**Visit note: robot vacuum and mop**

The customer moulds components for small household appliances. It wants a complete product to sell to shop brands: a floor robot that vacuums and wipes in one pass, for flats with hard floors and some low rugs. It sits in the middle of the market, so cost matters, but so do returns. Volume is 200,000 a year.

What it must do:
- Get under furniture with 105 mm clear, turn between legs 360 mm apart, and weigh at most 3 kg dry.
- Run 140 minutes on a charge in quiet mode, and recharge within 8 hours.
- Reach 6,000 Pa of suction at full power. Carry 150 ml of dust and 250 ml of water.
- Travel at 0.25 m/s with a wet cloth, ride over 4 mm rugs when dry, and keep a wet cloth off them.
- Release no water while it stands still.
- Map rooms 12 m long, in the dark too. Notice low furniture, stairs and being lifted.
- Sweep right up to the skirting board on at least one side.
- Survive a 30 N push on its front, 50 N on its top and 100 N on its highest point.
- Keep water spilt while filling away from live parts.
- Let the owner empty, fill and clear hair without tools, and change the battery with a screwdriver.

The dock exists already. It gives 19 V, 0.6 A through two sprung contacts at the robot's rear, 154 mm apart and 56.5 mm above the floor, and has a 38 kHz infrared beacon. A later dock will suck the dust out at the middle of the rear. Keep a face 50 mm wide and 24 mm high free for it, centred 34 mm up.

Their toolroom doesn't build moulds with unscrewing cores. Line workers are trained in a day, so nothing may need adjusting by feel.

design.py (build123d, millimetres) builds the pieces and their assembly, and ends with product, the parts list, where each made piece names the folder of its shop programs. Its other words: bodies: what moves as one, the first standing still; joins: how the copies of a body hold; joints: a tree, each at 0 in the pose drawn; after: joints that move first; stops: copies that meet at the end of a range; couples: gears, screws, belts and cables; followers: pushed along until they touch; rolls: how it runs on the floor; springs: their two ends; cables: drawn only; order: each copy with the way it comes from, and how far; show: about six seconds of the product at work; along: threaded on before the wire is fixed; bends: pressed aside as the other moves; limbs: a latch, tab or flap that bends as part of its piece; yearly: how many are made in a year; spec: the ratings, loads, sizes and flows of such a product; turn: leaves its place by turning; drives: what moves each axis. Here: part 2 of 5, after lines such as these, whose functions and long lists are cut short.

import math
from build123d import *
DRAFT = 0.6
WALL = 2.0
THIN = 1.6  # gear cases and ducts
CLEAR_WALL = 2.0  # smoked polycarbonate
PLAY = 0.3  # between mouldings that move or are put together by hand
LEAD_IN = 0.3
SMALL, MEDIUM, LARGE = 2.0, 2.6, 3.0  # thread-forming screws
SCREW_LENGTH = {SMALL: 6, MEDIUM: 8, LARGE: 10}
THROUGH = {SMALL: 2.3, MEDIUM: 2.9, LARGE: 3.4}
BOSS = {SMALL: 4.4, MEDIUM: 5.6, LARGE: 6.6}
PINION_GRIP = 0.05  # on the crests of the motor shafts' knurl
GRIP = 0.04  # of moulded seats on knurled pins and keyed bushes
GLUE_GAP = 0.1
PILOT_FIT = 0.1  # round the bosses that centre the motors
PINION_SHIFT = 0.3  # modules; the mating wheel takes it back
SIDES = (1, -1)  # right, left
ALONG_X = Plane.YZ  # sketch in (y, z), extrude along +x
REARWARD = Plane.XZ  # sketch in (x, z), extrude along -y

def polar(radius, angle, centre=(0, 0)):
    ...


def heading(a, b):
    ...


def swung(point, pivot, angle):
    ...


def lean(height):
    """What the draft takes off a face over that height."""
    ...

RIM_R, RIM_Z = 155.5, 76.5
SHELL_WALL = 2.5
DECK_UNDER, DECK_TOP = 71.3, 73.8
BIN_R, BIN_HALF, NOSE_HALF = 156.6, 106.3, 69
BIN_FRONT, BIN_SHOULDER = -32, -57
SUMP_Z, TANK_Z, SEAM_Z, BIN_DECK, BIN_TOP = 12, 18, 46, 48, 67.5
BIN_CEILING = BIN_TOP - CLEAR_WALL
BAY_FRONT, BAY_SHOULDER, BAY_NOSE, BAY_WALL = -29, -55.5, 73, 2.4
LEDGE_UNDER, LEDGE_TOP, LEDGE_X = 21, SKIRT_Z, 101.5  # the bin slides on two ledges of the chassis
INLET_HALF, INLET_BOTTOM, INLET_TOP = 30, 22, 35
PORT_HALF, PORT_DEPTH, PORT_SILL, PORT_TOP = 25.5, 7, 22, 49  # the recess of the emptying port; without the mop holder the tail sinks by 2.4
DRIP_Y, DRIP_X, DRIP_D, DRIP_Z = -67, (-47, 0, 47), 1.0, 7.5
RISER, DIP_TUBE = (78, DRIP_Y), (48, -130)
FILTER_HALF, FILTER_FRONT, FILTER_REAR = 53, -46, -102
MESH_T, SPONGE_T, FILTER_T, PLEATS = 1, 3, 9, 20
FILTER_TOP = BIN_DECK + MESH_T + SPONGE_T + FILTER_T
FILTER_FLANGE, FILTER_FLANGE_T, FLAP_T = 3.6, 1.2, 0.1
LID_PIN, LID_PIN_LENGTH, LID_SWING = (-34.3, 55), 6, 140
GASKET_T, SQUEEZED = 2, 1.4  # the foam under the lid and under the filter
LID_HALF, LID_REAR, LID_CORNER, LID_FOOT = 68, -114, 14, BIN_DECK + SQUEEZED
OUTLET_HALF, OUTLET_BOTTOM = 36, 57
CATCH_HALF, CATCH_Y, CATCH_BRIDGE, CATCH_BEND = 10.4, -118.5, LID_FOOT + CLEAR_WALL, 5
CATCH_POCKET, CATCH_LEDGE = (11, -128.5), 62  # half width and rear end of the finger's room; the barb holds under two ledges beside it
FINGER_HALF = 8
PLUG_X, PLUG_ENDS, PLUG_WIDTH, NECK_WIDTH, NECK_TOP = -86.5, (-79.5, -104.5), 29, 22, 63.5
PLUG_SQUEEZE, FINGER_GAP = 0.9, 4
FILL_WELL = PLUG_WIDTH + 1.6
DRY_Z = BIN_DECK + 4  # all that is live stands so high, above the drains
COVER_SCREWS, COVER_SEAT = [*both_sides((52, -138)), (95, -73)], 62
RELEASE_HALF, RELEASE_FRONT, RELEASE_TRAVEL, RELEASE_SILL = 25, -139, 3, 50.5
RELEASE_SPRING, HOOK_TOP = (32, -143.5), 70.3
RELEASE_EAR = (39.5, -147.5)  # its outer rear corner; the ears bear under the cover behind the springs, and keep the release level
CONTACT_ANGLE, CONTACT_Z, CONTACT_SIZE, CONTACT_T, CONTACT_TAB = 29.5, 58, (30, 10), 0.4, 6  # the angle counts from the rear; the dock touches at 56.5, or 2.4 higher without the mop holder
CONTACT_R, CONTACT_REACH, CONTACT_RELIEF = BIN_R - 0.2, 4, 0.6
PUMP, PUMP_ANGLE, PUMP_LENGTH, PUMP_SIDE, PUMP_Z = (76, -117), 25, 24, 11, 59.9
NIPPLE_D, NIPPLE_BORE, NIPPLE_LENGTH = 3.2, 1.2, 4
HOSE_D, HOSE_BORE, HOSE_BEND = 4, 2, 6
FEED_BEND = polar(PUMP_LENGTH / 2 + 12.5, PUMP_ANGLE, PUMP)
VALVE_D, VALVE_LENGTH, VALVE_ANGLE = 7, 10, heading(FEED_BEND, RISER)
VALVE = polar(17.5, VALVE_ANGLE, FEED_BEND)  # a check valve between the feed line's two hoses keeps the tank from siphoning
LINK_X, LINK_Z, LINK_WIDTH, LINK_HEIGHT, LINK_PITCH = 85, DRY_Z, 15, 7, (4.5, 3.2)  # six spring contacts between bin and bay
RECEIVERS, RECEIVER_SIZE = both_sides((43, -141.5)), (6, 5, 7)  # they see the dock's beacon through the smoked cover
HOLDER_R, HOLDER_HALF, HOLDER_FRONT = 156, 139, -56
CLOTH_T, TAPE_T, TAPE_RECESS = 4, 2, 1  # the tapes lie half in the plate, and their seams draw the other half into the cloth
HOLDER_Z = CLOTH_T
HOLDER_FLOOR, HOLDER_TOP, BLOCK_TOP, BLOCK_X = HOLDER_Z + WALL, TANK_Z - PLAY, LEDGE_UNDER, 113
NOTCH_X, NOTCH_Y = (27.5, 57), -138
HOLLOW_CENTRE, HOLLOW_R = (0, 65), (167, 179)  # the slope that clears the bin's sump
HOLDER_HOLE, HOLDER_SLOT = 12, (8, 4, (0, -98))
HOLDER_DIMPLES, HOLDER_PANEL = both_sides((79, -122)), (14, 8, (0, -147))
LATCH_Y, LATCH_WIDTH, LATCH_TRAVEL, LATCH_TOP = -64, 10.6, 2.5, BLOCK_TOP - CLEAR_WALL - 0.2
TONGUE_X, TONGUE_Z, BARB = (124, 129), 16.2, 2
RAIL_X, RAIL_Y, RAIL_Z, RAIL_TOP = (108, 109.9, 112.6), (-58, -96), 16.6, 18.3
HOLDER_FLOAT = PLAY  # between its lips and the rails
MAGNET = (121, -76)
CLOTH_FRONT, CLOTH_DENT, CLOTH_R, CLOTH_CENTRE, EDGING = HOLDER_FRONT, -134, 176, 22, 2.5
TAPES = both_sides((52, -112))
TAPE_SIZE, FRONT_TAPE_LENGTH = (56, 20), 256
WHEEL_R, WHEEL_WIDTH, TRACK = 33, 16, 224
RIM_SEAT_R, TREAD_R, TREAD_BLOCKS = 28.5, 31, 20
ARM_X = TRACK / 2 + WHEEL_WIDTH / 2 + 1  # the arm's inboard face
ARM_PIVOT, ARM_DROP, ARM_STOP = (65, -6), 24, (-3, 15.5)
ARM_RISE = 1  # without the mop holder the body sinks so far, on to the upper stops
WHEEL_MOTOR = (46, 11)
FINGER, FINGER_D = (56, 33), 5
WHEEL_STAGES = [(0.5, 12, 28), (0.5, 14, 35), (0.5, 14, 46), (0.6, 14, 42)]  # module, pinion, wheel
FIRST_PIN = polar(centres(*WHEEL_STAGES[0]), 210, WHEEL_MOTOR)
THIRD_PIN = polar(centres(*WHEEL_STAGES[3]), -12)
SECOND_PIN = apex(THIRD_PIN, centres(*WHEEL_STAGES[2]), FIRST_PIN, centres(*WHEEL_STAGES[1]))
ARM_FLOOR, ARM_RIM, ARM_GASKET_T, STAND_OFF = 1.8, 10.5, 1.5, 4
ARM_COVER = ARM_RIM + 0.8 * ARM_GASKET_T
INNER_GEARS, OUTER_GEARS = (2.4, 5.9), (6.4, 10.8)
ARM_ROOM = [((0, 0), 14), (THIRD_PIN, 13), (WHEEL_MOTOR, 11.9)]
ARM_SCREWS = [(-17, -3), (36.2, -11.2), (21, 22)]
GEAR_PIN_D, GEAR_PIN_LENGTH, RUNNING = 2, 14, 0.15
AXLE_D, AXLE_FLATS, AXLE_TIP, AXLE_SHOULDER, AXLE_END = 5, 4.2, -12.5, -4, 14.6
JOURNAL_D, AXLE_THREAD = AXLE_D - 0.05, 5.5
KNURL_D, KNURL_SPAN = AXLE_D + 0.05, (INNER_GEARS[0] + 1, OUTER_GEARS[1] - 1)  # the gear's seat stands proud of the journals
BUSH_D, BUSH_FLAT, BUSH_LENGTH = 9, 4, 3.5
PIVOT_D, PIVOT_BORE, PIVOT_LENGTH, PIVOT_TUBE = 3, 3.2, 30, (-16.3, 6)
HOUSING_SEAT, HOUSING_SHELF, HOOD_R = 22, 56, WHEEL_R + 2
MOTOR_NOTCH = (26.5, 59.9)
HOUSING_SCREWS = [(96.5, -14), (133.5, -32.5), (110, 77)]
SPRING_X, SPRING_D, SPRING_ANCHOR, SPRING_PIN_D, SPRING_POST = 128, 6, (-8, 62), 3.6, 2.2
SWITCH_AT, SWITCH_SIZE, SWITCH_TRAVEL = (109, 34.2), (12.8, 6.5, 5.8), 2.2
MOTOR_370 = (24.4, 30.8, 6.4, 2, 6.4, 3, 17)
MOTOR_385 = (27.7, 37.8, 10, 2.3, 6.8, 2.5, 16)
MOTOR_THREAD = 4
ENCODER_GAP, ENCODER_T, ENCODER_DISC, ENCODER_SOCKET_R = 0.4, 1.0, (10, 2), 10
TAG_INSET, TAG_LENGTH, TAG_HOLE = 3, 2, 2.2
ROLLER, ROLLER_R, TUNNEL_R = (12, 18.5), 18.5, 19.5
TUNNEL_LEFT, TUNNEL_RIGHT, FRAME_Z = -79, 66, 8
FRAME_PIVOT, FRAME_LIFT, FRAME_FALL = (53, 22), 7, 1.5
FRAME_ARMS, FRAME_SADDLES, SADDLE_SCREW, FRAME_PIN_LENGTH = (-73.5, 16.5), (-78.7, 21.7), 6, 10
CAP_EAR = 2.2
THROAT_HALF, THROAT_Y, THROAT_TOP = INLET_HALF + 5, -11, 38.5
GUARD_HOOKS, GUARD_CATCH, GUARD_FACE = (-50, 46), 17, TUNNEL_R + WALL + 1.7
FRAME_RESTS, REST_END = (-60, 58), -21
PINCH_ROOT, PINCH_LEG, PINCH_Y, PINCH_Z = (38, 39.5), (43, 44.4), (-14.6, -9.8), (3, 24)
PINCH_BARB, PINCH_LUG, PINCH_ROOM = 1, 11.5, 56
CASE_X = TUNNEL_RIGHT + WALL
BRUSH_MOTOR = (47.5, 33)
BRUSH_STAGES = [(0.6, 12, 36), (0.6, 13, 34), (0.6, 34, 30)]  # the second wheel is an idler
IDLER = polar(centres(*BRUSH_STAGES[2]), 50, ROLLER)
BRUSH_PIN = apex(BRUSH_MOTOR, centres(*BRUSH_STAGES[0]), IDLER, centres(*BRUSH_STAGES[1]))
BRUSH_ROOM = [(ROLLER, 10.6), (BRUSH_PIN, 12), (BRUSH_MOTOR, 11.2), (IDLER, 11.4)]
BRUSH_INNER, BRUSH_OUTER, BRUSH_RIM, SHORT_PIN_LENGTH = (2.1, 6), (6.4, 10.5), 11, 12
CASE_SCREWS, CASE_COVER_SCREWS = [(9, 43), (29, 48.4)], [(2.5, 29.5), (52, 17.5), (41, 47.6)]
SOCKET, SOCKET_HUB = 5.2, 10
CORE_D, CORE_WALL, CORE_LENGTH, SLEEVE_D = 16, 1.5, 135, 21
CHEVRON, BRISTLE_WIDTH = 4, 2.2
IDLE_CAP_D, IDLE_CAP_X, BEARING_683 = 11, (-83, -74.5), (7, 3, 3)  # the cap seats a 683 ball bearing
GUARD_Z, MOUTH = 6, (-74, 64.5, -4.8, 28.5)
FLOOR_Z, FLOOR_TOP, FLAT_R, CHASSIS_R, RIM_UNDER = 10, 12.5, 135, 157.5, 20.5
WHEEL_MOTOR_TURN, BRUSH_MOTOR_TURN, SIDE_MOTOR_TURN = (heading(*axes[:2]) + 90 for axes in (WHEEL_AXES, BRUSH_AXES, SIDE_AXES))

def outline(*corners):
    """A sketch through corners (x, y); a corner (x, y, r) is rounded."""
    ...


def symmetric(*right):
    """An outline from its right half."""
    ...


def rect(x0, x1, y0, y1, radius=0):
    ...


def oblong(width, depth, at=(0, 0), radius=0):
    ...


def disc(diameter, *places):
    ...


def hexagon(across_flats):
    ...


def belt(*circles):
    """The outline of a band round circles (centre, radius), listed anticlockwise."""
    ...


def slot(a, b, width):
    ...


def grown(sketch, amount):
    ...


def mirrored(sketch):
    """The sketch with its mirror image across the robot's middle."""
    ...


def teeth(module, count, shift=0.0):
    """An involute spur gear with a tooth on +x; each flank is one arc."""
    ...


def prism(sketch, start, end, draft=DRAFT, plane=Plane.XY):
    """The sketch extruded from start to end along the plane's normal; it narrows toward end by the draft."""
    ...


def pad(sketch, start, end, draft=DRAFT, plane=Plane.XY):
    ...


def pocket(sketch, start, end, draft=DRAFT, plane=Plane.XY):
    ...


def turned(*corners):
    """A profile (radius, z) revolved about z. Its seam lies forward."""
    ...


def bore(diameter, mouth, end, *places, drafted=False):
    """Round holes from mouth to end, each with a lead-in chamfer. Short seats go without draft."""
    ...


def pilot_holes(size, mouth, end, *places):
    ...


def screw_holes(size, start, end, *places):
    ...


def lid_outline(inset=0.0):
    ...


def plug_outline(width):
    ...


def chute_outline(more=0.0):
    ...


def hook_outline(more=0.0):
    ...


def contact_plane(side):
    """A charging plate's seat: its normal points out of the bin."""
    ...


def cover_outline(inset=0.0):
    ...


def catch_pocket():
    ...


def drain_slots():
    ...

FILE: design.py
def make_bin_cover():
    length, height = CONTACT_SIZE
    with BuildPart() as cover:
        pad(cover_outline(), BIN_DECK, BIN_TOP)
        chamfer(cover.edges().group_by(Axis.Z)[-1], 0.5)
        pocket(cover_outline(CLEAR_WALL), BIN_DECK, BIN_CEILING)
        # a wall behind the filler makes the left shoulder a wet room of its own; what is spilt leaves by the drains
        rear = (PLUG_X, PLUG_ENDS[1])
        wall = disc(FILL_WELL + 2 * CLEAR_WALL, rear) + rect(1 - BIN_HALF, -LID_HALF - 1.4, rear[1] - 6, rear[1])
        pad((wall & rect(1 - BIN_HALF, -LID_HALF - 1.4, -170, rear[1])) - disc(FILL_WELL, rear), BIN_CEILING, BIN_DECK)
        add(drain_slots(), mode=Mode.SUBTRACT)
        # the plug's opening leaves a gap for a fingernail in front
        pocket(slot((PLUG_X, PLUG_ENDS[0] + FINGER_GAP), rear, FILL_WELL), BIN_TOP, BIN_CEILING, 0)
        # the pocket of the lid's catch, with room for a fingertip behind the blade
        half, end = CATCH_POCKET
        pad(rect(-half - THIN, half + THIN, end - THIN, LID_REAR - 1.4), BIN_CEILING, CATCH_LEDGE)
        add(catch_pocket(), mode=Mode.SUBTRACT)
        pocket(rect(-half, half, CATCH_Y - 0.4, LID_REAR + 1) + rect(-FINGER_HALF, FINGER_HALF, end + 0.5, LID_REAR), BIN_DECK, CATCH_LEDGE + CLEAR_WALL)
        # ribs hold the dock receivers down
        pad(Sketch() + [oblong(1.4, RECEIVER_SIZE[1], place) for place in RECEIVERS], BIN_CEILING, DRY_Z + RECEIVER_SIZE[2] + 0.05)
        # the openings of the release
        pocket(rect(-RELEASE_HALF - 0.5, RELEASE_HALF + 0.5, -170, RELEASE_FRONT + 0.5), BIN_DECK, BIN_TOP, -DRAFT)
        pocket(hook_outline(PLAY), BIN_CEILING, BIN_TOP, 0)
        # sunk screw seats
        pad(disc(8.6, *COVER_SCREWS), BIN_CEILING, COVER_SEAT)
        pocket(disc(5.6, *COVER_SCREWS), BIN_TOP, COVER_SEAT + 1.5)
        screw_holes(MEDIUM, COVER_SEAT, BIN_TOP, *COVER_SCREWS)
        # a flat with a bezel for each charging plate, a window for its tabs, and four ribs over it
        for side in SIDES:
            seat, plane = slot((-(length - height) / 2, 0), ((length - height) / 2, 0), height), contact_plane(side)
            x, reach = plane.origin.X, (length - height) / 2 * math.cos(math.radians(CONTACT_ANGLE))
            bezel = prism(slot((x - reach, CONTACT_Z), (x + reach, CONTACT_Z), height + 3), 120, 150, 0, REARWARD)
            add(bezel & prism(oblong(2 * length, 2 * height), -1.5, 0.2, 0, plane))
            pocket(grown(seat, 0.1), 0, 1, 0, plane)
            pocket(oblong(CONTACT_TAB + 2.5, height - 2, (x, CONTACT_Z)), 131, 145, 0, REARWARD)
            for k in range(4):
                angle = side * (CONTACT_ANGLE + 3 * (k - 1.5)) - 90
                pad(slot(polar(BIN_R - 6, angle), polar(BIN_R - 1.6, angle), 1.1), BIN_CEILING, CONTACT_Z + height / 2 + 0.5)
        pocket(oblong(LINK_WIDTH, 8, (LINK_X, BIN_SHOULDER)), BIN_DECK, LINK_Z + LINK_HEIGHT)
    return cover.part


def make_lid():
    with BuildPart() as lid:
        pad(lid_outline(), LID_FOOT, BIN_TOP)
        chamfer(lid.edges().group_by(Axis.Z)[-1], 0.5)
        pocket(lid_outline(CLEAR_WALL) - mirrored(rect(LID_HALF - 4, 80, LID_PIN[0] - 2.8, 0)), LID_FOOT, BIN_CEILING)
        # a frame and ribs hold the filter down; the air leaves through the front wall
        ribs = rect(FILTER_HALF - 3, FILTER_HALF + 3, -80.6, -79.4) + rect(44.4, 45.6, FILTER_REAR - 3,
            FILTER_REAR + 3) + rect(OUTLET_HALF + 2, OUTLET_HALF + 3.2, FILTER_FRONT - 3, BIN_FRONT - 1)
        frame = rect(-FILTER_HALF - 3, FILTER_HALF + 3, FILTER_REAR - 3, FILTER_FRONT + 3)
        frame -= grown(frame, -1.2) + rect(-OUTLET_HALF - 2, OUTLET_HALF + 2, FILTER_FRONT, 0)
        middle = rect(-0.6, 0.6, FILTER_REAR - 3, FILTER_REAR + 3) + rect(-0.6, 0.6, FILTER_FRONT - 3, BIN_FRONT - 4)
        pad(frame + mirrored(ribs) + middle, BIN_CEILING, FILTER_TOP)
        pocket(outlet_outline(), -BIN_FRONT - 1, -BIN_FRONT + 3, 0, REARWARD)
        for side in SIDES:
            pocket(disc(GEAR_PIN_D + 0.2, LID_PIN), side * (LID_HALF - 3), side * 80, 0, ALONG_X)
        # a springy catch: a fingertip behind it pushes it forward with about 10 N, and lifts the lid by its lip
        barb, lip = CATCH_LEDGE - 0.1, BIN_TOP - 1.4
        catch = outline((LID_REAR + 1, LID_FOOT), (CATCH_Y, LID_FOOT, 1.5), (CATCH_Y + 0.15, barb - 3.5),
                        (CATCH_Y - 0.95, barb - 0.5), (CATCH_Y - 0.95, barb), (CATCH_Y + 0.2, barb), (CATCH_Y + 0.2, lip),
                        (CATCH_Y - 1.2, lip), (CATCH_Y - 1.2, BIN_TOP), (CATCH_Y + 1.2, BIN_TOP),
                        (CATCH_Y + 1.4, CATCH_BRIDGE, 0.6), (LID_REAR + 1, CATCH_BRIDGE))
        add(prism(catch, -CATCH_HALF, CATCH_HALF, 0, ALONG_X) & prism(rect(-CATCH_HALF, CATCH_HALF, -140, -100), LID_FOOT, BIN_TOP))
    return lid.part


def release_scoop():
    return rect(-RELEASE_HALF, RELEASE_HALF, -170, RELEASE_FRONT) & disc(2 * (BIN_R - 0.2))


def make_release():
    """A finger scoop; pressing it down draws its two hooks from behind the shell's lip."""
    floor, flange = RELEASE_SILL + RELEASE_TRAVEL, BIN_CEILING - CLEAR_WALL
    x, y = RELEASE_SPRING
    with BuildPart() as release:
        pad(release_scoop(), flange, floor)
        pad(release_scoop(), flange, BIN_TOP)
        pad(hook_outline(), flange, HOOK_TOP)
        ears = mirrored(rect(x + 4, *RELEASE_EAR, RELEASE_FRONT + 3.5))
        pad(rect(-x - 4, x + 4, RELEASE_FRONT - 1, RELEASE_FRONT + 3.5) + ears, flange, BIN_CEILING, 0)
        ramp = outline((y + 6, BIN_TOP), (y + 3, BIN_TOP), (y - 3, HOOK_TOP), (y + 6, HOOK_TOP))
        pocket(ramp, -50, 50, 0, ALONG_X)
        inside = rect(-RELEASE_HALF + WALL, RELEASE_HALF - WALL, -170, RELEASE_FRONT - WALL, 3)
        pocket(inside, HOOK_TOP, floor + 4)
        pocket(inside & disc(2 * (BIN_R - 2.4)) & rect(-RELEASE_HALF + 2.3, RELEASE_HALF - 2.3, -170, RELEASE_FRONT - 2.3), floor + 4, floor + WALL, 0)
        pocket(mirrored(rect(RELEASE_HALF + 0.3, x + 4, -170, y + 3)) & disc(2 * (RIM_R - SHELL_WALL - 1.5)), flange, BIN_CEILING + 0.8, 0)
    return release.part


def make_fill_plug():
    with BuildPart() as plug:
        pad(plug_outline(PLUG_WIDTH), NECK_TOP, NECK_TOP + 3, 0)
        fillet(plug.edges().group_by(Axis.Z)[-1], 1.2)
        pad(plug_outline(NECK_WIDTH + PLUG_SQUEEZE), NECK_TOP, NECK_TOP - 6, 6)
        pocket(plug_outline(NECK_WIDTH - 4.4), NECK_TOP - 6, NECK_TOP, 2)
        pocket(disc(1.3, (PLUG_X, PLUG_ENDS[0])), NECK_TOP, NECK_TOP + 3, 0)  # vent
    return plug.part


def make_port_blank():
    """A bung in the chute's mouth: suction draws it on to its seat, and it is pulled out by its grip to shake the dust out."""
    mouth = chute_outline(-THIN)
    with BuildPart() as blank:
        pad(oblong(2 * PORT_HALF - 1, SEAM_Z - PORT_SILL - 0.5, radius=3), 0, 2, 0)
        pad(grown(mouth, PLUG_SQUEEZE / 2), 0, -6, 6)
        pocket(grown(mouth, -2), -6, 0, 2)
        pad(oblong(14, 2.4, (0, 5), 1), 2, 6, 2)
    return blank.part


def make_inlet_flap():
    """Film bonded along its top edge: 300 Pa swing it open, and it falls shut when the blower stops."""
    with BuildPart() as flap:
        extrude(rect(-INLET_HALF - 3, INLET_HALF + 3, INLET_BOTTOM - INLET_TOP - 2, 8, 2), FLAP_T)
    return flap.part


def make_lid_gasket():
    with BuildPart() as gasket:
        extrude(lid_outline(0.1) - lid_outline(4.1), GASKET_T)
    return gasket.part


def filter_outline(more=0.0):
    return rect(-FILTER_HALF - more, FILTER_HALF + more, FILTER_REAR - more, FILTER_FRONT + more, 1 + more)


def make_filter_gasket():
    with BuildPart() as gasket:
        extrude(filter_outline(FILTER_FLANGE) - filter_outline(0.1), GASKET_T)
    return gasket.part


def make_mesh():
    with BuildPart() as mesh:
        extrude(filter_outline(), MESH_T)
        with BuildSketch():
            with Locations((0, (FILTER_FRONT + FILTER_REAR) / 2)):
                with GridLocations(8, 0, 12, 1):
                    Rectangle(6.5, FILTER_FRONT - FILTER_REAR - 10)
        extrude(amount=MESH_T, mode=Mode.SUBTRACT)
    return mesh.part


def make_sponge():
    with BuildPart() as sponge:
        extrude(filter_outline(), SPONGE_T)
    return sponge.part


def make_filter():
    half = FILTER_HALF - 2
    ridge = [(-half + half * k / PLEATS, 0.5 + (FILTER_T - 2) * (k % 2)) for k in range(2 * PLEATS + 1)]
    with BuildPart() as cartridge:
        extrude(filter_outline() - rect(-half, half, FILTER_REAR + 2, FILTER_FRONT - 2), FILTER_T)
        pad(filter_outline(FILTER_FLANGE) - filter_outline(), FILTER_T - FILTER_FLANGE_T, FILTER_T, 0)
        pad(outline(*ridge, *[(x, z + 1.2) for x, z in reversed(ridge)]), 1 - FILTER_FRONT, -FILTER_REAR - 1, 0, REARWARD)
    return cartridge.part


def make_charging_plate():
    """An oval face with two tabs that are bent back through the cover's wall; the lead is soldered to one."""
    t, reach = CONTACT_T, CONTACT_REACH
    inner = CONTACT_SIZE[1] / 2 - 1 - t
    with BuildPart() as plate:
        extrude(charging_plate_face(), t)
        for side in SIDES:
            tab = outline((side * (inner - t), 0), (side * inner, 0, t - 0.001), (side * inner, -reach), (side * (inner + t), -reach),
                          (side * (inner + t), t, 2 * t - 0.001), (side * (inner - t), t))
            pad(tab, -CONTACT_TAB / 2, CONTACT_TAB / 2, 0, ALONG_X)
    return plate.part


def charging_plate_face():
    (length, height), relief = CONTACT_SIZE, CONTACT_TAB / 2 + CONTACT_RELIEF
    notch = height / 2 - 1 - 2 * CONTACT_T
    return slot((-(length - height) / 2, 0), ((length - height) / 2, 0), height) - rect(-relief, relief, notch, height) - rect(-relief, relief, -height, -notch)


def make_pump():
    """Along x, with a nipple at each end."""
    with BuildPart() as pump:
        Box(PUMP_LENGTH, PUMP_SIDE, PUMP_SIDE)
        chamfer(pump.edges().filter_by(Axis.X).group_by(Axis.Z)[-1], 1)
        pad(disc(NIPPLE_D), -PUMP_LENGTH / 2 - NIPPLE_LENGTH, PUMP_LENGTH / 2 + NIPPLE_LENGTH, 0, ALONG_X)
        pocket(disc(NIPPLE_BORE), -PUMP_LENGTH, PUMP_LENGTH, 0, ALONG_X)
    return pump.part


def hose(*points):
    """Silicone hose along these corners; its ends are stretched over nipples."""
    with BuildPart() as tube:
        with BuildLine() as way:
            FilletPolyline(*points, radius=HOSE_BEND)
        ends = [Plane(a, z_dir=Vector(b) - Vector(a)) for a, b in (points[:2], points[:-3:-1])]
        with BuildSketch(ends[0]):
            Circle(HOSE_D / 2)
            Circle(HOSE_BORE / 2, mode=Mode.SUBTRACT)
        sweep(path=way.wire())
        for end in ends:
            pad(disc(NIPPLE_D + 1.6) - disc(NIPPLE_D - 0.2), 0, NIPPLE_LENGTH, 0, end)
            pocket(disc(NIPPLE_D - 0.2), 0, NIPPLE_LENGTH - 0.3, 0, end)
    return tube.part


def make_suction_hose():
    inlet = polar(PUMP_LENGTH / 2 + 0.4, PUMP_ANGLE + 180, PUMP)
    return hose((*inlet, PUMP_Z), (*DIP_TUBE, PUMP_Z), (*DIP_TUBE, BIN_DECK + 0.4))


def make_feed_hose():
    outlet, valve = polar(PUMP_LENGTH / 2 + 0.4, PUMP_ANGLE, PUMP), polar(VALVE_LENGTH / 2 + 0.4, VALVE_ANGLE + 180, VALVE)
    return hose((*outlet, PUMP_Z), (*FEED_BEND, PUMP_Z), (*valve, PUMP_Z))


def make_riser_hose():
    valve = polar(VALVE_LENGTH / 2 + 0.4, VALVE_ANGLE, VALVE)
    return hose((*valve, PUMP_Z), (*RISER, PUMP_Z), (*RISER, BIN_DECK + 0.4))


def make_check_valve():
    """Along x, with a nipple at each end."""
    with BuildPart() as valve:
        pad(disc(VALVE_D), -VALVE_LENGTH / 2, VALVE_LENGTH / 2, 0, ALONG_X)
        pad(disc(NIPPLE_D), -VALVE_LENGTH / 2 - NIPPLE_LENGTH, VALVE_LENGTH / 2 + NIPPLE_LENGTH, 0, ALONG_X)
        pocket(disc(NIPPLE_BORE), -VALVE_LENGTH, VALVE_LENGTH, 0, ALONG_X)
    return valve.part


def make_contact_block():
    """The bin's half of the spring connector: six flat pads face +y."""
    with BuildPart() as block:
        pad(oblong(LINK_WIDTH - PLAY, 4, (0, -2)), 0, LINK_HEIGHT, 0)
        pad(rect(-LINK_WIDTH / 2 - 1.5, LINK_WIDTH / 2 + 1.5, -CLEAR_WALL - 0.1, -4), 0, LINK_HEIGHT + 1.5, 0)
    return block.part


def make_dock_receiver():
    """Its lens looks along -y."""
    width, depth, height = RECEIVER_SIZE
    with BuildPart() as receiver:
        extrude(oblong(width, depth), height)
        pad(disc(3.6, (0, height - 2.2)), 0, depth / 2 + 1, 0, REARWARD)
    return receiver.part


# ---------------------------------------------------------------- mop holder


def holder_outline(inset=0.0):
    notch = outline((NOTCH_X[0] - inset, -170), (NOTCH_X[1] + 12 + inset, -170), (NOTCH_X[1] - 6 + inset, NOTCH_Y + inset, 12 + inset),
                    (NOTCH_X[0] - inset, NOTCH_Y + inset, 5 + inset))
    return (disc(2 * (HOLDER_R - inset)) & rect(-HOLDER_HALF + inset, HOLDER_HALF - inset, -170, HOLDER_FRONT - inset)) - mirrored(notch)


def drip_windows():
    return disc(HOLDER_HOLE, *[(x, DRIP_Y) for x in DRIP_X])


def make_holder_plate():
    with BuildPart() as plate:
        pad(holder_outline(), HOLDER_Z, HOLDER_FLOOR, 0)
        pocket(drip_windows() + oblong(*HOLDER_SLOT, 1), HOLDER_FLOOR, HOLDER_Z, 0)
        # recesses for the tapes
        for size, place in [((FRONT_TAPE_LENGTH, TAPE_SIZE[1]), (0, DRIP_Y)), *[(TAPE_SIZE, place) for place in TAPES]]:
            pocket(oblong(size[0] + PLAY, size[1] + PLAY, place, 3), HOLDER_Z, HOLDER_Z + TAPE_RECESS, 0)
        # a lip locates the top for welding
        pad((holder_outline(CLEAR_WALL + 0.15) - holder_outline(CLEAR_WALL + 1.5)) & (rect(-100, 100, -170, 0) - disc(2 * HOLLOW_R[1], HOLLOW_CENTRE)),
            HOLDER_FLOOR, HOLDER_FLOOR + 1.5, 0)
    return plate.part


def holder_hollow(more=0.0):
    """What the holder's top leaves free for the sump and the chassis's rails; with more, the wall round it too."""
    (low, high), wide = HOLLOW_R, 1.4 * more
    slope = turned((0, HOLDER_FLOOR), (low + wide, HOLDER_FLOOR), (high + wide, HOLDER_TOP),
                   (high + wide + 0.1, LEDGE_TOP), (0, LEDGE_TOP)).moved(Pos(*HOLLOW_CENTRE))
    middle = slope & prism(rect(-BLOCK_X, BLOCK_X, -170, 0), HOLDER_FLOOR, LEDGE_TOP, 0)
    return middle + prism(mirrored(rect(RAIL_X[0] - 1 - more, BLOCK_X + more, RAIL_Y[1] - 1 - more, 0)), HOLDER_FLOOR, LEDGE_TOP, -DRAFT)


def make_holder_top():
    ceiling = BLOCK_TOP - CLEAR_WALL
    with BuildPart() as top:
        pad(holder_outline(), HOLDER_FLOOR, BLOCK_TOP)
        pocket(rect(-BLOCK_X, BLOCK_X, -170, 0), HOLDER_TOP, BLOCK_TOP, 0)
        add(holder_hollow(), mode=Mode.SUBTRACT)
        room = prism(holder_outline(CLEAR_WALL), HOLDER_FLOOR, ceiling) - prism(rect(-BLOCK_X - CLEAR_WALL, BLOCK_X + CLEAR_WALL, -170, 0),
            HOLDER_TOP - CLEAR_WALL, BLOCK_TOP, 0)
        add(room - holder_hollow(CLEAR_WALL + 0.3), mode=Mode.SUBTRACT)
        pocket(disc(7, *HOLDER_DIMPLES) + oblong(*HOLDER_PANEL, 1), HOLDER_TOP, HOLDER_TOP - 0.3, 0)
        # lips that ride on the rails
        pad(mirrored(rect(RAIL_X[1] + PLAY, BLOCK_X + 1, RAIL_Y[1], HOLDER_FRONT - 0.2)), RAIL_TOP + HOLDER_FLOAT, BLOCK_TOP, 0)
        # each latch runs between the front wall and a rib, with its button and tongue through notches
        guide = LATCH_Y - LATCH_WIDTH / 2 - 0.2
        pad(mirrored(rect(BLOCK_X + 1, HOLDER_HALF - 1.5, guide - THIN, guide)), ceiling, HOLDER_FLOOR)
        pocket(mirrored(rect(HOLDER_HALF - 5, 150, guide, LATCH_Y + LATCH_WIDTH / 2 + PLAY)), HOLDER_FLOOR, ceiling)
        pocket(mirrored(rect(TONGUE_X[0] - LATCH_TRAVEL - lean(11), TONGUE_X[1] + lean(11), HOLDER_FRONT - 3, 0)), HOLDER_FLOOR, ceiling)
        pad(disc(8.6, MAGNET), ceiling, ceiling - 2.5, 0)
        pocket(disc(6 + GLUE_GAP, MAGNET), ceiling - 2.5, ceiling, 0)
    return top.part


def latch(side):
    """A hollow slider with a button outside and a barbed tongue in front, which catches behind the chassis's wall."""
    (inner, outer), catch = TONGUE_X, BAY_SHOULDER + BAY_WALL + 0.2
    with BuildPart() as slider:
        pad(rect(inner, HOLDER_HALF + LATCH_TRAVEL + 0.5, LATCH_Y - LATCH_WIDTH / 2, LATCH_Y + LATCH_WIDTH / 2, 1), HOLDER_FLOOR + 0.2, LATCH_TOP)
        pocket(oblong(2 * (HOLDER_HALF + 1), 7.4, (0, LATCH_Y)), HOLDER_FLOOR, LATCH_TOP - 2.5)
        pad(outline((inner, LATCH_Y + 4), (outer, LATCH_Y + 4), (outer, catch), (outer + BARB, catch), (outer + BARB, catch + 1),
                    (outer - 1.5, catch + 7), (inner, catch + 7)), TONGUE_Z, LATCH_TOP, 0)
        if side < 0:
            mirror(about=Plane.YZ, mode=Mode.REPLACE)
    return slider.part


def make_right_latch():
    return latch(1)


def make_left_latch():
    return latch(-1)


def cloth_outline(inset=0.0):
    """A bow with round ends, cut back between the holder's two notches."""
    dent = symmetric((NOTCH_X[1] + 25, -170), (NOTCH_X[1] - 9, CLOTH_DENT, 10))
    with BuildSketch() as sketch:
        add(disc(2 * CLOTH_R, (0, CLOTH_CENTRE)) & rect(-170, 170, -170, CLOTH_FRONT))
        add(dent, mode=Mode.SUBTRACT)
        fillet(sketch.vertices().group_by(Axis.Y)[-1], 11)
        fillet(sketch.vertices().group_by(Axis.Y)[0], 8)
        if inset:
            offset(amount=-inset)
    return sketch.sketch


def make_cloth():
    with BuildPart() as cloth:
        extrude(cloth_outline(EDGING), CLOTH_T)
    return cloth.part


def make_edging():
    with BuildPart() as edging:
        extrude(cloth_outline() - cloth_outline(EDGING), CLOTH_T)
    return edging.part


def make_tape():
    with BuildPart() as tape:
        extrude(oblong(*TAPE_SIZE, radius=3), TAPE_T)
    return tape.part


def make_front_tape():
    """Hook-and-loop along most of the cloth's leading edge, with holes for the water."""
    with BuildPart() as tape:
        extrude(oblong(FRONT_TAPE_LENGTH, TAPE_SIZE[1], (0, DRIP_Y), 3) - drip_windows(), TAPE_T)
    return tape.part


# ---------------------------------------------------------------- gears, motors and standard parts


def compound_gear(wheel, wheel_at, pinion, pinion_at):
    """wheel and pinion are stages (module, pinion, wheel); each lies between its two heights."""
    ends = (*wheel_at, *pinion_at)
    with BuildPart() as gear:
        pad(teeth(wheel[0], wheel[2], -PINION_SHIFT), *wheel_at, 0)
        pad(teeth(pinion[0], pinion[1], PINION_SHIFT), *((wheel_at[1], pinion_at[1]) if pinion_at > wheel_at else (pinion_at[0], wheel_at[0])), 0)
        lighten(wheel, wheel_at, pinion[0] * pinion[1] / 2 + 1.2)
        bore(GEAR_PIN_D + RUNNING, min(ends), max(ends))
    return gear.part


def lighten(stage, faces, hub):
    """Cores a wheel from both faces, leaving a web in the middle."""
    rim, (low, high) = stage[0] * (stage[2] / 2 - 1.55) - 1.3, faces
    if rim - hub > 1.5:
        depth = (high - low - 1.6) / 2
        pocket(disc(2 * rim) - disc(2 * hub), low, low + depth, 0)
        pocket(disc(2 * rim) - disc(2 * hub), high, high - depth, 0)


def motor_pinion(stage, shaft, length):
    with BuildPart() as pinion:
        extrude(teeth(stage[0], stage[1], PINION_SHIFT), length)
        Hole((shaft - PINION_GRIP) / 2, 2 * length)
    return pinion.part


def phases(stages, axes, last=0):
    """How far each wheel of a train stands turned, from the motor on, so that its teeth mesh."""
    turns = [last]
    for (_, pinion, wheel), driver, driven in reversed(list(zip(stages, axes, axes[1:]))):
        line = heading(driven, driver)
        turns.insert(0, (line + 180 + ((line - turns[0]) * wheel + 180) / pinion) % 360)
    return turns


def motor_screw_places(size, at, angle):
    return [polar(size[6] / 2, angle + turn, at) for turn in (0, 180)]


def motor_tags(size, at=(0, 0), angle=0):
    return [polar(size[0] / 2 - TAG_INSET, angle + turn, at) for turn in (90, 270)]


def motor_can(size):
    """The mounting face lies on z = 0, the shaft points to +z."""
    diameter, length, boss, shaft, _, screw, _ = size
    with BuildPart() as can:
        add(turned((0, -length), (diameter / 2, -length, 0.5), (diameter / 2, 0, 1), (boss / 2, 0), (boss / 2, 1.5), (0, 1.5)))
        pad(Sketch() + [oblong(2, 0.4, tag) for tag in motor_tags(size)], -length, -length - TAG_LENGTH, 0)
        pocket(disc(diameter - 5), -MOTOR_THREAD, 3 - length, 0)
        pocket(disc(shaft + 0.06), 1.5, -length, 0)
        pocket(disc(screw, *motor_screw_places(size, (0, 0), 0)), 0, -MOTOR_THREAD, 0)
    return can.part


def motor_rotor(size, tail=0.0):
    diameter, length, _, shaft, reach, _, _ = size
    with BuildPart() as rotor:
        pad(disc(shaft), -length - tail, reach, 0)
        pad(disc(diameter - 6), -MOTOR_THREAD - 0.2, 3.2 - length, 0)
    return rotor.part


def pan_screw(diameter, length, head, high, point):
    with BuildPart() as screw:
        tip = [(0.1 * diameter, -length), (diameter / 2, 0.8 * diameter - length)] if point else [(0.38 * diameter, -length),
            (diameter / 2, 0.12 * diameter - length)]
        add(turned((0, -length), *tip, (diameter / 2, 0), (head / 2, 0), (head / 2, 0.55 * high), (head / 3, high), (0, high)))
        pocket(oblong(0.55 * head, 0.12 * head) + oblong(0.12 * head, 0.55 * head), high, 0.45 * high, 0)
    return screw.part


def tapping_screw(size):
    return pan_screw(size, SCREW_LENGTH[size], 1.9 * size, 0.83 * size, True)


def machine_screw(size, length):
    return pan_screw(size, length, min(2 * size, 5.6), 0.8 * size, False)


def dowel(diameter, length):
    with BuildPart() as pin:
        Cylinder(diameter / 2, length, align=(Align.CENTER, Align.CENTER, Align.MIN))
        chamfer(pin.edges().filter_by(GeomType.CIRCLE), diameter / 10)
    return pin.part


def ring(outside, inside, height):
    with BuildPart() as part:
        extrude(disc(outside) - disc(inside), height)
    return part.part


# ---------------------------------------------------------------- wheel modules


def arm_outline(more=0.0):
    return belt(*[(centre, radius + more) for centre, radius in ARM_ROOM])


def arm_flange(more=0.0):
    """The gear case's outline with its screw ears."""
    return arm_outline(THIN + more) + disc(BOSS[SMALL] + 0.6 + 2 * more, *ARM_SCREWS)


def wheel_motor_screws():
    return motor_screw_places(MOTOR_370, WHEEL_MOTOR, WHEEL_MOTOR_TURN)


def bush_seat(mouth, end):
    """A press seat whose flat keeps the bush from turning."""
    bore(BUSH_D - GRIP, mouth, end)
    pad(rect(-BUSH_D / 2 - 0.5, -BUSH_FLAT, -2.4, 2.4), end, mouth + math.copysign(LEAD_IN, end - mouth), 0)

def wheel_arm(side):
    with BuildPart() as arm:
        pad(arm_flange(), 0, ARM_RIM, 0.9)
        pad(disc(STAND_OFF, *ARM_SCREWS), ARM_RIM, ARM_COVER)  # the cover is screwed down on these, which sets the gasket's squeeze
        # a web carries the pivot's tube, and the finger that takes the spring, trips the switch and ends the drop
        pad(belt((WHEEL_MOTOR, 10), (ARM_PIVOT, 3.2)), 0, 4.8, 1)
        pad(belt((WHEEL_MOTOR, 9), (FINGER, FINGER_D / 2 + 0.3)), 0, 3, 1)
        for end in PIVOT_TUBE:
            pad(disc(7.2, ARM_PIVOT), 0, end)
        pad(disc(FINGER_D, FINGER), 0, SWITCH_AT[0] - ARM_X - 3)
        pad(disc(SPRING_PIN_D, FINGER), 3, SPRING_X - ARM_X + 4)
        pocket(arm_outline(), ARM_RIM, ARM_FLOOR)
        pad(disc(4.2, FIRST_PIN, SECOND_PIN, THIRD_PIN), ARM_FLOOR, INNER_GEARS[0] - 0.15, 0)
        pad(disc(BUSH_D + 3.4), ARM_FLOOR, -3)
        pocket(disc(AXLE_D + 0.6), -3, ARM_FLOOR, 0)
        bush_seat(ARM_FLOOR, INNER_GEARS[0] - 0.15 - BUSH_LENGTH)
        bore(GEAR_PIN_D - 0.02, INNER_GEARS[0] - 0.15, 0, FIRST_PIN, SECOND_PIN, THIRD_PIN)
        bore(PIVOT_BORE, PIVOT_TUBE[1], PIVOT_TUBE[0], ARM_PIVOT)
        pilot_holes(SMALL, ARM_COVER, ARM_COVER - 6, *ARM_SCREWS)
        bore(MOTOR_370[2] + PILOT_FIT, 0, ARM_FLOOR, WHEEL_MOTOR)
        pocket(disc(3.3, *wheel_motor_screws()), 0, ARM_FLOOR, 0)
        if side < 0:
            mirror(about=Plane.XZ, mode=Mode.REPLACE)
    return arm.part


def arm_cover(side):
    top, bush = ARM_COVER + THIN, OUTER_GEARS[1] + 0.15
    with BuildPart() as cover:
        pad(arm_flange(-0.1), ARM_COVER, top, 0)
        pad((arm_outline(-0.15) - arm_outline(-1.2)) & (rect(42, 70, -20, 30) + rect(14, 28, -30, -5)), ARM_COVER, ARM_RIM - 0.8, 0)
        pad(disc(4.6, FIRST_PIN, SECOND_PIN, THIRD_PIN), bush, GEAR_PIN_LENGTH + 1.3)
        pad(disc(BUSH_D + 3.4), ARM_COVER, AXLE_END + 1.2)
        bush_seat(ARM_COVER, bush + BUSH_LENGTH)
        pocket(disc(AXLE_D + 0.6), ARM_COVER, AXLE_END + 0.2, 0)
        bore(GEAR_PIN_D + 0.05, bush, GEAR_PIN_LENGTH + 0.3, FIRST_PIN, SECOND_PIN, THIRD_PIN)
        screw_holes(SMALL, ARM_COVER, top, *ARM_SCREWS)
        if side < 0:
            mirror(about=Plane.XZ, mode=Mode.REPLACE)
    return cover.part


def make_arm_gasket():
    with BuildPart() as gasket:
        extrude(arm_outline(THIN) - arm_outline() - disc(STAND_OFF + 0.1, *ARM_SCREWS), ARM_GASKET_T)
    return gasket.part


def wheel_bay(more=0.0):
    """The plan of the right housing's room, which the chassis's opening follows."""
    inner, outer = TRACK / 2 - WHEEL_WIDTH / 2 - 1.5, ARM_X + 16.8
    tube, front = [ARM_X + end for end in PIVOT_TUBE], ARM_PIVOT[0] - 4.8
    room = outline((inner, -HOOD_R), (ARM_X + 1, -HOOD_R), (outer, -22), (outer, front), (tube[1] + 0.2, front), (tube[1] + 0.2, ARM_PIVOT[0] + 5),
                   (tube[0] - 0.2, ARM_PIVOT[0] + 5), (tube[0] - 0.2, front), (inner, front))
    return grown(room, more) if more else room


def hood(more):
    """The arch over the tyre."""
    top = WHEEL_R + 1  # the axle on its upper stop
    arch = disc(2 * (HOOD_R + more), (0, top)) + rect(-HOOD_R - more, HOOD_R + more, 0, top)
    return prism(arch, 90, 130, 0, ALONG_X) & prism(wheel_bay(more) & rect(0, ARM_X + 1 + more, -50, 50), HOUSING_SEAT, DECK_UNDER)


def roof_opening():
    plan = outline((90, 37.6), (ARM_X - 0.8, 37.6), (ARM_X - 0.8, 13), (137.3, 13), (137.3, 59.5),
                   (126.6, 59.5), (126.6, 69.4), (105.2, 69.4), (105.2, 59.5), (90, 59.5))
    return prism(plan, HOUSING_SHELF - WALL, DECK_UNDER, -DRAFT)


def housing_ears(width, front=68):
    """Each screw's place, joined to the nearest wall of the housing."""
    return Sketch() + [slot(screw, wall, width) for screw, wall in zip(HOUSING_SCREWS, ((104, -14), (129, -28), (110, front)))]


def wheel_housing(side):
    roof, (switch_x, switch_y), (length, depth, _) = HOUSING_SHELF - WALL, SWITCH_AT, SWITCH_SIZE
    stop = swung(FINGER, ARM_PIVOT, ARM_DROP)[0] - FINGER_D / 2
    with BuildPart() as housing:
        pad(wheel_bay(WALL), HOUSING_SEAT, HOUSING_SHELF)
        add(hood(WALL))
        pad(housing_ears(8.4), HOUSING_SEAT, HOUSING_SEAT + 2.5, 0)
        pocket(wheel_bay(), HOUSING_SEAT, roof)
        add(hood(0), mode=Mode.SUBTRACT)
        # open at the top for the finger, and inboard for the motor
        add(roof_opening(), mode=Mode.SUBTRACT)
        pocket(rect(95, 103.4, *MOTOR_NOTCH), HOUSING_SEAT, roof)
        # upper stop, lower stop, spring hook with its ribs, and the switch's pegs
        pad(rect(ARM_X + 3.5, 137.8, ARM_STOP[0] - 1, ARM_STOP[0] + 1), roof, WHEEL_R + swung(ARM_STOP, ARM_PIVOT, -ARM_RISE)[1])
        pad(rect(switch_x + length / 2 + 0.6, ARM_X - 1, switch_y - 3, stop), roof, HOUSING_SHELF + 5.5, 0.5)
        y, z = SPRING_ANCHOR
        hook = outline((y + 1.5, HOUSING_SHELF), (y + 1.3, z + 4), (y - 4.5, z + 4), (y - 4.5, z + 2), (y - SPRING_POST, z + 2), (y - 2, HOUSING_SHELF))
        add(prism(hook, SPRING_X - 2, SPRING_X + 2, 0, ALONG_X) & prism(oblong(3, 20, (SPRING_X, y)), HOUSING_SHELF, z + 4))
        pad(rect(ARM_X + 2.5, SPRING_X + 10, y - 1.7, y + 1.2), roof + 1, z - SPRING_D / 2 - 0.2)
        pad(rect(SPRING_X + 3.6, SPRING_X + 5.6, y - 9, y + 20), roof + 1, z)
        pocket(rect(SPRING_X - 1.8, SPRING_X + 1.8, y - 4.8, y - 2), roof, HOUSING_SHELF, 0)
        pad(rect(switch_x - length / 2, switch_x + length / 2, switch_y - depth / 2 - 1.4, switch_y - depth / 2), roof + 1, HOUSING_SHELF + 3, 0)
        pad(disc(2 - GLUE_GAP, *switch_holes(switch_x, switch_y)), HOUSING_SHELF, HOUSING_SHELF + 4, 0)
        screw_holes(LARGE, HOUSING_SEAT, HOUSING_SEAT + 2.5, *HOUSING_SCREWS)
        pocket(disc(PIVOT_D - 0.02, (ARM_PIVOT[0], WHEEL_R + ARM_PIVOT[1])), 90, 135, 0, ALONG_X)
        if side < 0:
            mirror(about=Plane.YZ, mode=Mode.REPLACE)
    return housing.part


def switch_holes(x, y):
    return [(x + side * 3.25, y - 1.6) for side in SIDES]


def make_right_arm():
    return wheel_arm(1)


def make_left_arm():
    return wheel_arm(-1)


def make_right_arm_cover():
    return arm_cover(1)


def make_left_arm_cover():
    return arm_cover(-1)


def make_right_housing():
    return wheel_housing(1)


def make_left_housing():
    return wheel_housing(-1)


def make_wheel_pinion():
    return motor_pinion(WHEEL_STAGES[0], MOTOR_370[3], INNER_GEARS[1] - INNER_GEARS[0] + 0.3)


def make_first_gear():
    return compound_gear(WHEEL_STAGES[0], INNER_GEARS, WHEEL_STAGES[1], OUTER_GEARS)


def make_second_gear():
    return compound_gear(WHEEL_STAGES[1], OUTER_GEARS, WHEEL_STAGES[2], INNER_GEARS)


def make_third_gear():
    return compound_gear(WHEEL_STAGES[2], INNER_GEARS, WHEEL_STAGES[3], OUTER_GEARS)


def make_axle_gear():
    module, _, count = WHEEL_STAGES[3]
    with BuildPart() as gear:
        pad(teeth(module, count, -PINION_SHIFT), *OUTER_GEARS, 0)
        pad(disc(8.6), OUTER_GEARS[0], INNER_GEARS[0])
        lighten(WHEEL_STAGES[3], OUTER_GEARS, 4.6)
        bore(AXLE_D, INNER_GEARS[0], OUTER_GEARS[1])
    return gear.part


def make_axle():
    """Knurled under the gear; the wheel sits on the hexagon and is held by an M2 screw."""
    thread = AXLE_TIP + AXLE_THREAD
    with BuildPart() as axle:
        add(turned((0, AXLE_SHOULDER), (JOURNAL_D / 2, AXLE_SHOULDER), (JOURNAL_D / 2, AXLE_END - LEAD_IN), (JOURNAL_D / 2 - LEAD_IN, AXLE_END), (0, AXLE_END)))
        pad(disc(KNURL_D), *KNURL_SPAN, 0)
        pad(hexagon(AXLE_FLATS), AXLE_SHOULDER, AXLE_TIP, 0)
        add(turned((0, AXLE_TIP), (1, AXLE_TIP), (1, thread), (0.8, thread), (0.8, thread + 1.5), (0, thread + 2)), mode=Mode.SUBTRACT)
    return axle.part


def make_bush():
    edge = [(BUSH_D / 2 - 0.45, 0), (BUSH_D / 2 - 0.15, 0.2), (BUSH_D / 2, 0.2)]  # a chamfer with a land for the punch
    with BuildPart() as bush:
        add(turned((AXLE_D / 2, 0), *edge, *[(r, BUSH_LENGTH - z) for r, z in reversed(edge)], (AXLE_D / 2, BUSH_LENGTH)))
        pocket(rect(-BUSH_D, -BUSH_FLAT, -BUSH_D, BUSH_D), 0, BUSH_LENGTH, 0)
    return bush.part


def make_wheel_hub():
    """Its middle plane lies on z = 0; z points toward the arm."""
    half, tip = WHEEL_WIDTH / 2, AXLE_TIP + WHEEL_WIDTH / 2 + 1
    with BuildPart() as hub:
        for side in SIDES:
            pad(disc(2 * RIM_SEAT_R), 0, side * half, 1)
            pocket(disc(2 * (RIM_SEAT_R - WALL)), side * half, side * WALL / 2, 1)
        pad(disc(2 * RIM_SEAT_R + 1.6) - disc(2 * RIM_SEAT_R - 1), -1, 1, 0)  # keys the tyre
        with PolarLocations(0, 6):
            pad(rect(3, RIM_SEAT_R - 1, -0.7, 0.7), 0, -half + 3)
        pad(disc(9), 0, tip - 1.6)
        pad(disc(9), 0, AXLE_SHOULDER + half + 0.8)
        pocket(hexagon(AXLE_FLATS + 0.2), AXLE_SHOULDER + half + 0.8, tip)
        screw_holes(SMALL, tip, -half, (0, 0))
    return hub.part


def tread(turn):
    with BuildSketch() as row:
        Circle(WHEEL_R)
        with PolarLocations(WHEEL_R, TREAD_BLOCKS, start_angle=turn):
            Rectangle(2 * (WHEEL_R - TREAD_R), 3, mode=Mode.SUBTRACT)
    return row.sketch


def make_tyre():
    half = WHEEL_WIDTH / 2
    with BuildPart() as tyre:
        for side in SIDES:
            pad(tread(side * 90 / TREAD_BLOCKS), 0, side * half)
            pocket(disc(2 * RIM_SEAT_R), 0, side * half, 1)
        pocket(disc(2 * RIM_SEAT_R + 1.6), -1, 1, 0)
    return tyre.part


def make_encoder_board():
    """Soldered on the motor's two tags; it carries the Hall switch and the lead's socket."""
    with BuildPart() as board:
        extrude(disc(MOTOR_370[0] - 1) - disc(3) - disc(TAG_HOLE, *motor_tags(MOTOR_370)), ENCODER_T)
    return board.part


def make_drop_switch():
    """A long-stroke subminiature microswitch on its side; the plunger points to +y."""
    with BuildPart() as switch:
        extrude(oblong(*SWITCH_SIZE[:2]) - disc(2, *switch_holes(0, 0)), SWITCH_SIZE[2])
        pocket(rect(-1.55, 1.55, SWITCH_SIZE[1] / 2 - 2 * SWITCH_TRAVEL, SWITCH_SIZE[1] / 2), 1.35, 4.45, 0)
    return switch.part


def make_switch_plunger():
    with BuildPart() as plunger:
        pad(rect(-1.5, 1.5, SWITCH_SIZE[1] / 2 - SWITCH_TRAVEL, SWITCH_SIZE[1] / 2 + SWITCH_TRAVEL + 0.4), 1.4, 4.4, 0)
    return plunger.part


# ---------------------------------------------------------------- floating brush frame


def tunnel(more=0.0):
    """The room round the roller; with more, the wall round it too."""
    (y, z), radius, drop = ROLLER, TUNNEL_R + more, 60
    section = belt((ROLLER, radius), ((y, z - drop), radius + lean(drop)))
    return prism(section, -100, 100, 0, ALONG_X) & prism(rect(TUNNEL_LEFT - more, TUNNEL_RIGHT + 2 * more, -50, 50), FRAME_Z, 60)


def rest_height():
    return swung((REST_END, FLOOR_TOP), FRAME_PIVOT, -FRAME_FALL)[1]


def make_brush_housing():
    (y, z), (pivot_y, pivot_z), outer = ROLLER, FRAME_PIVOT, TUNNEL_R + WALL
    with BuildPart() as housing:
        add(tunnel(WALL))
        pad(rect(-THROAT_HALF, THROAT_HALF, THROAT_Y, y), FRAME_Z, THROAT_TOP)
        # the right end rises as a plate for the gear case
        plate = belt((ROLLER, 12), (CASE_SCREWS[1], 3.6), (CASE_SCREWS[0], 3.6))
        add(prism(plate, TUNNEL_RIGHT - 1, CASE_X, 0, ALONG_X) & prism(rect(TUNNEL_RIGHT - 0.3, 90, -50, 50), z, 60))
        pocket(rect(CASE_X, 90, -50, 50), FRAME_Z, 60, 0)
        # pivot arms, ledges for the guard's hooks and latches, and rests that end the fall
        for x in FRAME_ARMS:
            arm = slot((y, pivot_z), FRAME_PIVOT, 9) + outline((y, FRAME_Z), (y + outer + 0.5, FRAME_Z), (y + outer + 6, pivot_z), (y, pivot_z))
            add(prism(arm, x - 3, x + 3, 0, ALONG_X) & (prism(oblong(4, 200, (x, 0)), pivot_z, 30) + prism(oblong(4, 200, (x, 0)), pivot_z, FRAME_Z)))
        for x in GUARD_HOOKS:
            pad(rect(x - 7, x + 7, y, y + outer + 1.6), FRAME_Z, GUARD_CATCH)
        pad(mirrored(rect(PINCH_LEG[1] + PLAY, PINCH_LEG[1] + 4, PINCH_Y[0], y)), FRAME_Z, PINCH_LUG)
        for x in FRAME_RESTS:
            pad(rect(x - 2, x + 2, REST_END, y), rest_height(), rest_height() + 3, 0)
        add(tunnel(), mode=Mode.SUBTRACT)
        pocket(rect(-THROAT_HALF + WALL, THROAT_HALF - WALL, THROAT_Y + WALL, y - WALL), FRAME_Z, THROAT_TOP - WALL)
        pocket(inlet_outline(), -THROAT_Y - 3, -THROAT_Y + 1, 0, REARWARD)
        # the idle cap's slot, the gear case's pilot and screws, and the pivot pins
        pocket(belt((ROLLER, IDLE_CAP_D / 2 + 0.05), ((y, 0), IDLE_CAP_D / 2 + 0.35)), TUNNEL_LEFT - 3, TUNNEL_LEFT + 1, 0, ALONG_X)
        pocket(disc(SOCKET_HUB + 3.4, ROLLER) + disc(THROUGH[MEDIUM], *CASE_SCREWS), TUNNEL_RIGHT - 1, CASE_X, 0, ALONG_X)
        pocket(disc(PIVOT_D - 0.02, FRAME_PIVOT), -100, 100, 0, ALONG_X)
    return housing.part


def brush_outline(more=0.0):
    return belt(*[(centre, radius + more) for centre, radius in BRUSH_ROOM])


def brush_motor_screws():
    return motor_screw_places(MOTOR_385, BRUSH_MOTOR, BRUSH_MOTOR_TURN)


def make_brush_case():
    with BuildPart() as case:
        pad(brush_outline(THIN) + disc(BOSS[SMALL] + 0.8, *CASE_COVER_SCREWS), 0, BRUSH_RIM)
        pad(disc(BOSS[MEDIUM] + 0.6, *CASE_SCREWS) + slot(CASE_SCREWS[0], IDLER, 2.4), 0, 8)
        pocket(brush_outline(), BRUSH_RIM, THIN)
        pad(disc(SOCKET_HUB + 3.2, ROLLER), 0, -WALL, 0)
        pad(disc(SOCKET_HUB + 3.2, ROLLER) + disc(4.4, IDLER), THIN, BRUSH_OUTER[0] - 0.15)
        pad(disc(4.4, BRUSH_PIN), THIN, BRUSH_INNER[0] - 0.15, 0)
        bore(SOCKET_HUB + 0.2, BRUSH_OUTER[0] - 0.15, -WALL, ROLLER, drafted=True)
        bore(GEAR_PIN_D - 0.02, BRUSH_OUTER[0] - 0.15, 0, IDLER)
        bore(GEAR_PIN_D - 0.02, BRUSH_INNER[0] - 0.15, 0, BRUSH_PIN)
        pilot_holes(MEDIUM, 0, 7, *CASE_SCREWS)
        pilot_holes(SMALL, BRUSH_RIM, BRUSH_RIM - 6, *CASE_COVER_SCREWS)
        pocket(disc(MOTOR_385[2] + 0.2, BRUSH_MOTOR) + disc(2.8, *brush_motor_screws()), 0, THIN, 0)
    return case.part


def make_brush_case_cover():
    top, face = BRUSH_RIM + THIN, BRUSH_OUTER[1] + 0.15
    with BuildPart() as cover:
        pad(brush_outline(THIN - 0.1) + disc(BOSS[SMALL] + 0.6, *CASE_COVER_SCREWS), BRUSH_RIM, top, 0)
        pad(disc(4.6, IDLER, BRUSH_PIN), face, top + 0.7, 0)
        pad(disc(7, ROLLER), BRUSH_RIM, face, 0)
        pad(disc(3.8, ROLLER), face, face - 3, 0)
        bore(GEAR_PIN_D + 0.05, face, SHORT_PIN_LENGTH + 0.2, IDLER, BRUSH_PIN)
        screw_holes(SMALL, BRUSH_RIM, top, *CASE_COVER_SCREWS)
    return cover.part


def make_brush_pinion():
    return motor_pinion(BRUSH_STAGES[0], MOTOR_385[3], BRUSH_INNER[1] - BRUSH_INNER[0] + 0.2)


def make_brush_gear():
    return compound_gear(BRUSH_STAGES[0], BRUSH_INNER, BRUSH_STAGES[1], BRUSH_OUTER)


def make_idler():
    module, _, count = BRUSH_STAGES[1]
    with BuildPart() as gear:
        pad(teeth(module, count, -PINION_SHIFT), *BRUSH_OUTER, 0)
        lighten(BRUSH_STAGES[1], BRUSH_OUTER, 2.8)
        bore(GEAR_PIN_D + RUNNING, *BRUSH_OUTER)
    return gear.part


def make_socket_gear():
    """Its hub runs in the gear case and takes the roller's square peg."""
    module, _, count = BRUSH_STAGES[2]
    with BuildPart() as gear:
        pad(teeth(module, count, PINION_SHIFT), *BRUSH_OUTER, 0)
        pad(disc(SOCKET_HUB), BRUSH_OUTER[0], -WALL)
        pocket(oblong(SOCKET, SOCKET), -WALL, BRUSH_OUTER[0] - 1.5, 0)
        chamfer(gear.faces().sort_by(Axis.Z)[0].inner_wires()[0].edges(), 0.5)
        bore(4, BRUSH_OUTER[1], BRUSH_OUTER[0] + 0.4)
    return gear.part


def make_pivot_cap():
    with BuildPart() as cap:
        pad(slot((0, -SADDLE_SCREW), (0, SADDLE_SCREW), BOSS[MEDIUM]), 0, CAP_EAR, 0)
        pad(oblong(BOSS[MEDIUM], 6.4), CAP_EAR, 3.4, 0)
        pocket(disc(PIVOT_BORE), -5, 5, 0, ALONG_X)
        screw_holes(MEDIUM, 0, CAP_EAR, (0, -SADDLE_SCREW), (0, SADDLE_SCREW))
    return cap.part


def make_roller_core():
    with BuildPart() as core:
        pad(disc(CORE_D) - disc(CORE_D - 2 * CORE_WALL), -CORE_LENGTH / 2, CORE_LENGTH / 2, 0, ALONG_X)
    return core.part


def chevron(width):
    """A V along the roller; with its ends leading, it works dirt toward the middle."""
    end = CORE_LENGTH / 2
    return outline(*[(x, y - width / 2) for x, y in ((-end, -CHEVRON), (0, CHEVRON), (end, -CHEVRON))],
                   *[(x, y + width / 2) for x, y in ((end, -CHEVRON), (0, CHEVRON), (-end, -CHEVRON))])


def roller_shell(outside, inside):
    return prism(disc(outside) - disc(inside), -CORE_LENGTH / 2, CORE_LENGTH / 2, 0, ALONG_X)


def bristle_row(root):
    """It reaches down to the core, and stops short of the sleeve's ends."""
    return prism(chevron(BRISTLE_WIDTH) & oblong(CORE_LENGTH - 5, 2 * ROLLER_R), 0, ROLLER_R, 0, REARWARD) & roller_shell(2 * ROLLER_R, root)


def make_roller_sleeve():
    blade = prism(chevron(2), 0, ROLLER_R, 1) & roller_shell(2 * ROLLER_R, CORE_D + 2)
    with BuildPart() as sleeve:
        add(roller_shell(SLEEVE_D, CORE_D))
        with Locations(Rot(0, 0, 0), Rot(180, 0, 0)):
            add(blade)
            add(bristle_row(CORE_D - 1), mode=Mode.SUBTRACT)
    return sleeve.part


def make_bristle_strip():
    with BuildPart() as strip:
        add(bristle_row(CORE_D + GLUE_GAP))
        with BuildSketch():
            with Locations((0, -ROLLER_R)):
                with GridLocations(5.4, 0, 23, 1):
                    Rectangle(1.6, 13)
        extrude(amount=10, both=True, mode=Mode.SUBTRACT)
    return strip.part


def roller_plug():
    """A flange on z = 0 with a hollow spigot that is solvent-cemented into the core."""
    inside = CORE_D / 2 - CORE_WALL - GLUE_GAP / 2
    return turned((0, 0), (0, WALL), (SLEEVE_D / 2, WALL), (SLEEVE_D / 2, 0), (inside, 0), (inside - lean(5.5), -5.5),
                  (inside - 0.5, -6), (inside - 1.7, -6), (inside - 1.8, 0))


def make_drive_plug():
    with BuildPart() as plug:
        add(roller_plug())
        pad(oblong(SOCKET - 0.2, SOCKET - 0.2), WALL, WALL + 4.3)
        chamfer(plug.edges().group_by(Axis.Z)[-1], 0.5)
        pocket(disc(2.2), 0, WALL + 2.8)
    return plug.part


def make_idle_plug():
    with BuildPart() as plug:
        add(roller_plug())
        pad(disc(6.2), 0, -4.5)
        bore(PIVOT_D - 0.02, WALL, -3)
    return plug.part


def make_idle_cap():
    """Its mouth lies on z = 0."""
    (outside, _, width), length = BEARING_683, IDLE_CAP_X[1] - IDLE_CAP_X[0]
    with BuildPart() as cap:
        pad(disc(IDLE_CAP_D + 0.1), 0, length)
        bore(outside + GLUE_GAP, 0, width)
        pocket(disc(outside - 1), width, length - WALL)
    return cap.part


def barb_windows(top):
    return [prism(rect(x - 5.4, x + 5.4, ROLLER[0] + GUARD_FACE + 0.15, ROLLER[0] + GUARD_FACE - 1.6), GUARD_Z, top) for x in GUARD_HOOKS]


def pinch_band():
    """The slice of the robot that the guard's latches lie in, with draft both ways."""
    band = rect(-PINCH_ROOM, PINCH_ROOM, *PINCH_Y)
    return prism(band, FRAME_Z, PINCH_Z[1]) + prism(band, FRAME_Z, PINCH_Z[0])


def pinch_latches():
    (root, root_in), (leg_in, leg), (tab, top), barb = PINCH_ROOT, PINCH_LEG, PINCH_Z, PINCH_LUG + 0.1
    latch = outline((root, GUARD_Z), (root + 0.3, top, 2.5), (leg - 0.3, top, 2.5), (leg, barb + 3), (leg + PINCH_BARB, barb + 0.5), (leg + PINCH_BARB, barb),
                    (leg, barb), (leg - 0.1, tab), (leg_in + 0.1, tab), (leg_in - 0.2, top - 1.4, 1.1), (root_in + 0.2, top - 1.4, 1.1), (root_in, GUARD_Z))
    return prism(mirrored(latch), 0, 20, 0, REARWARD) & pinch_band()
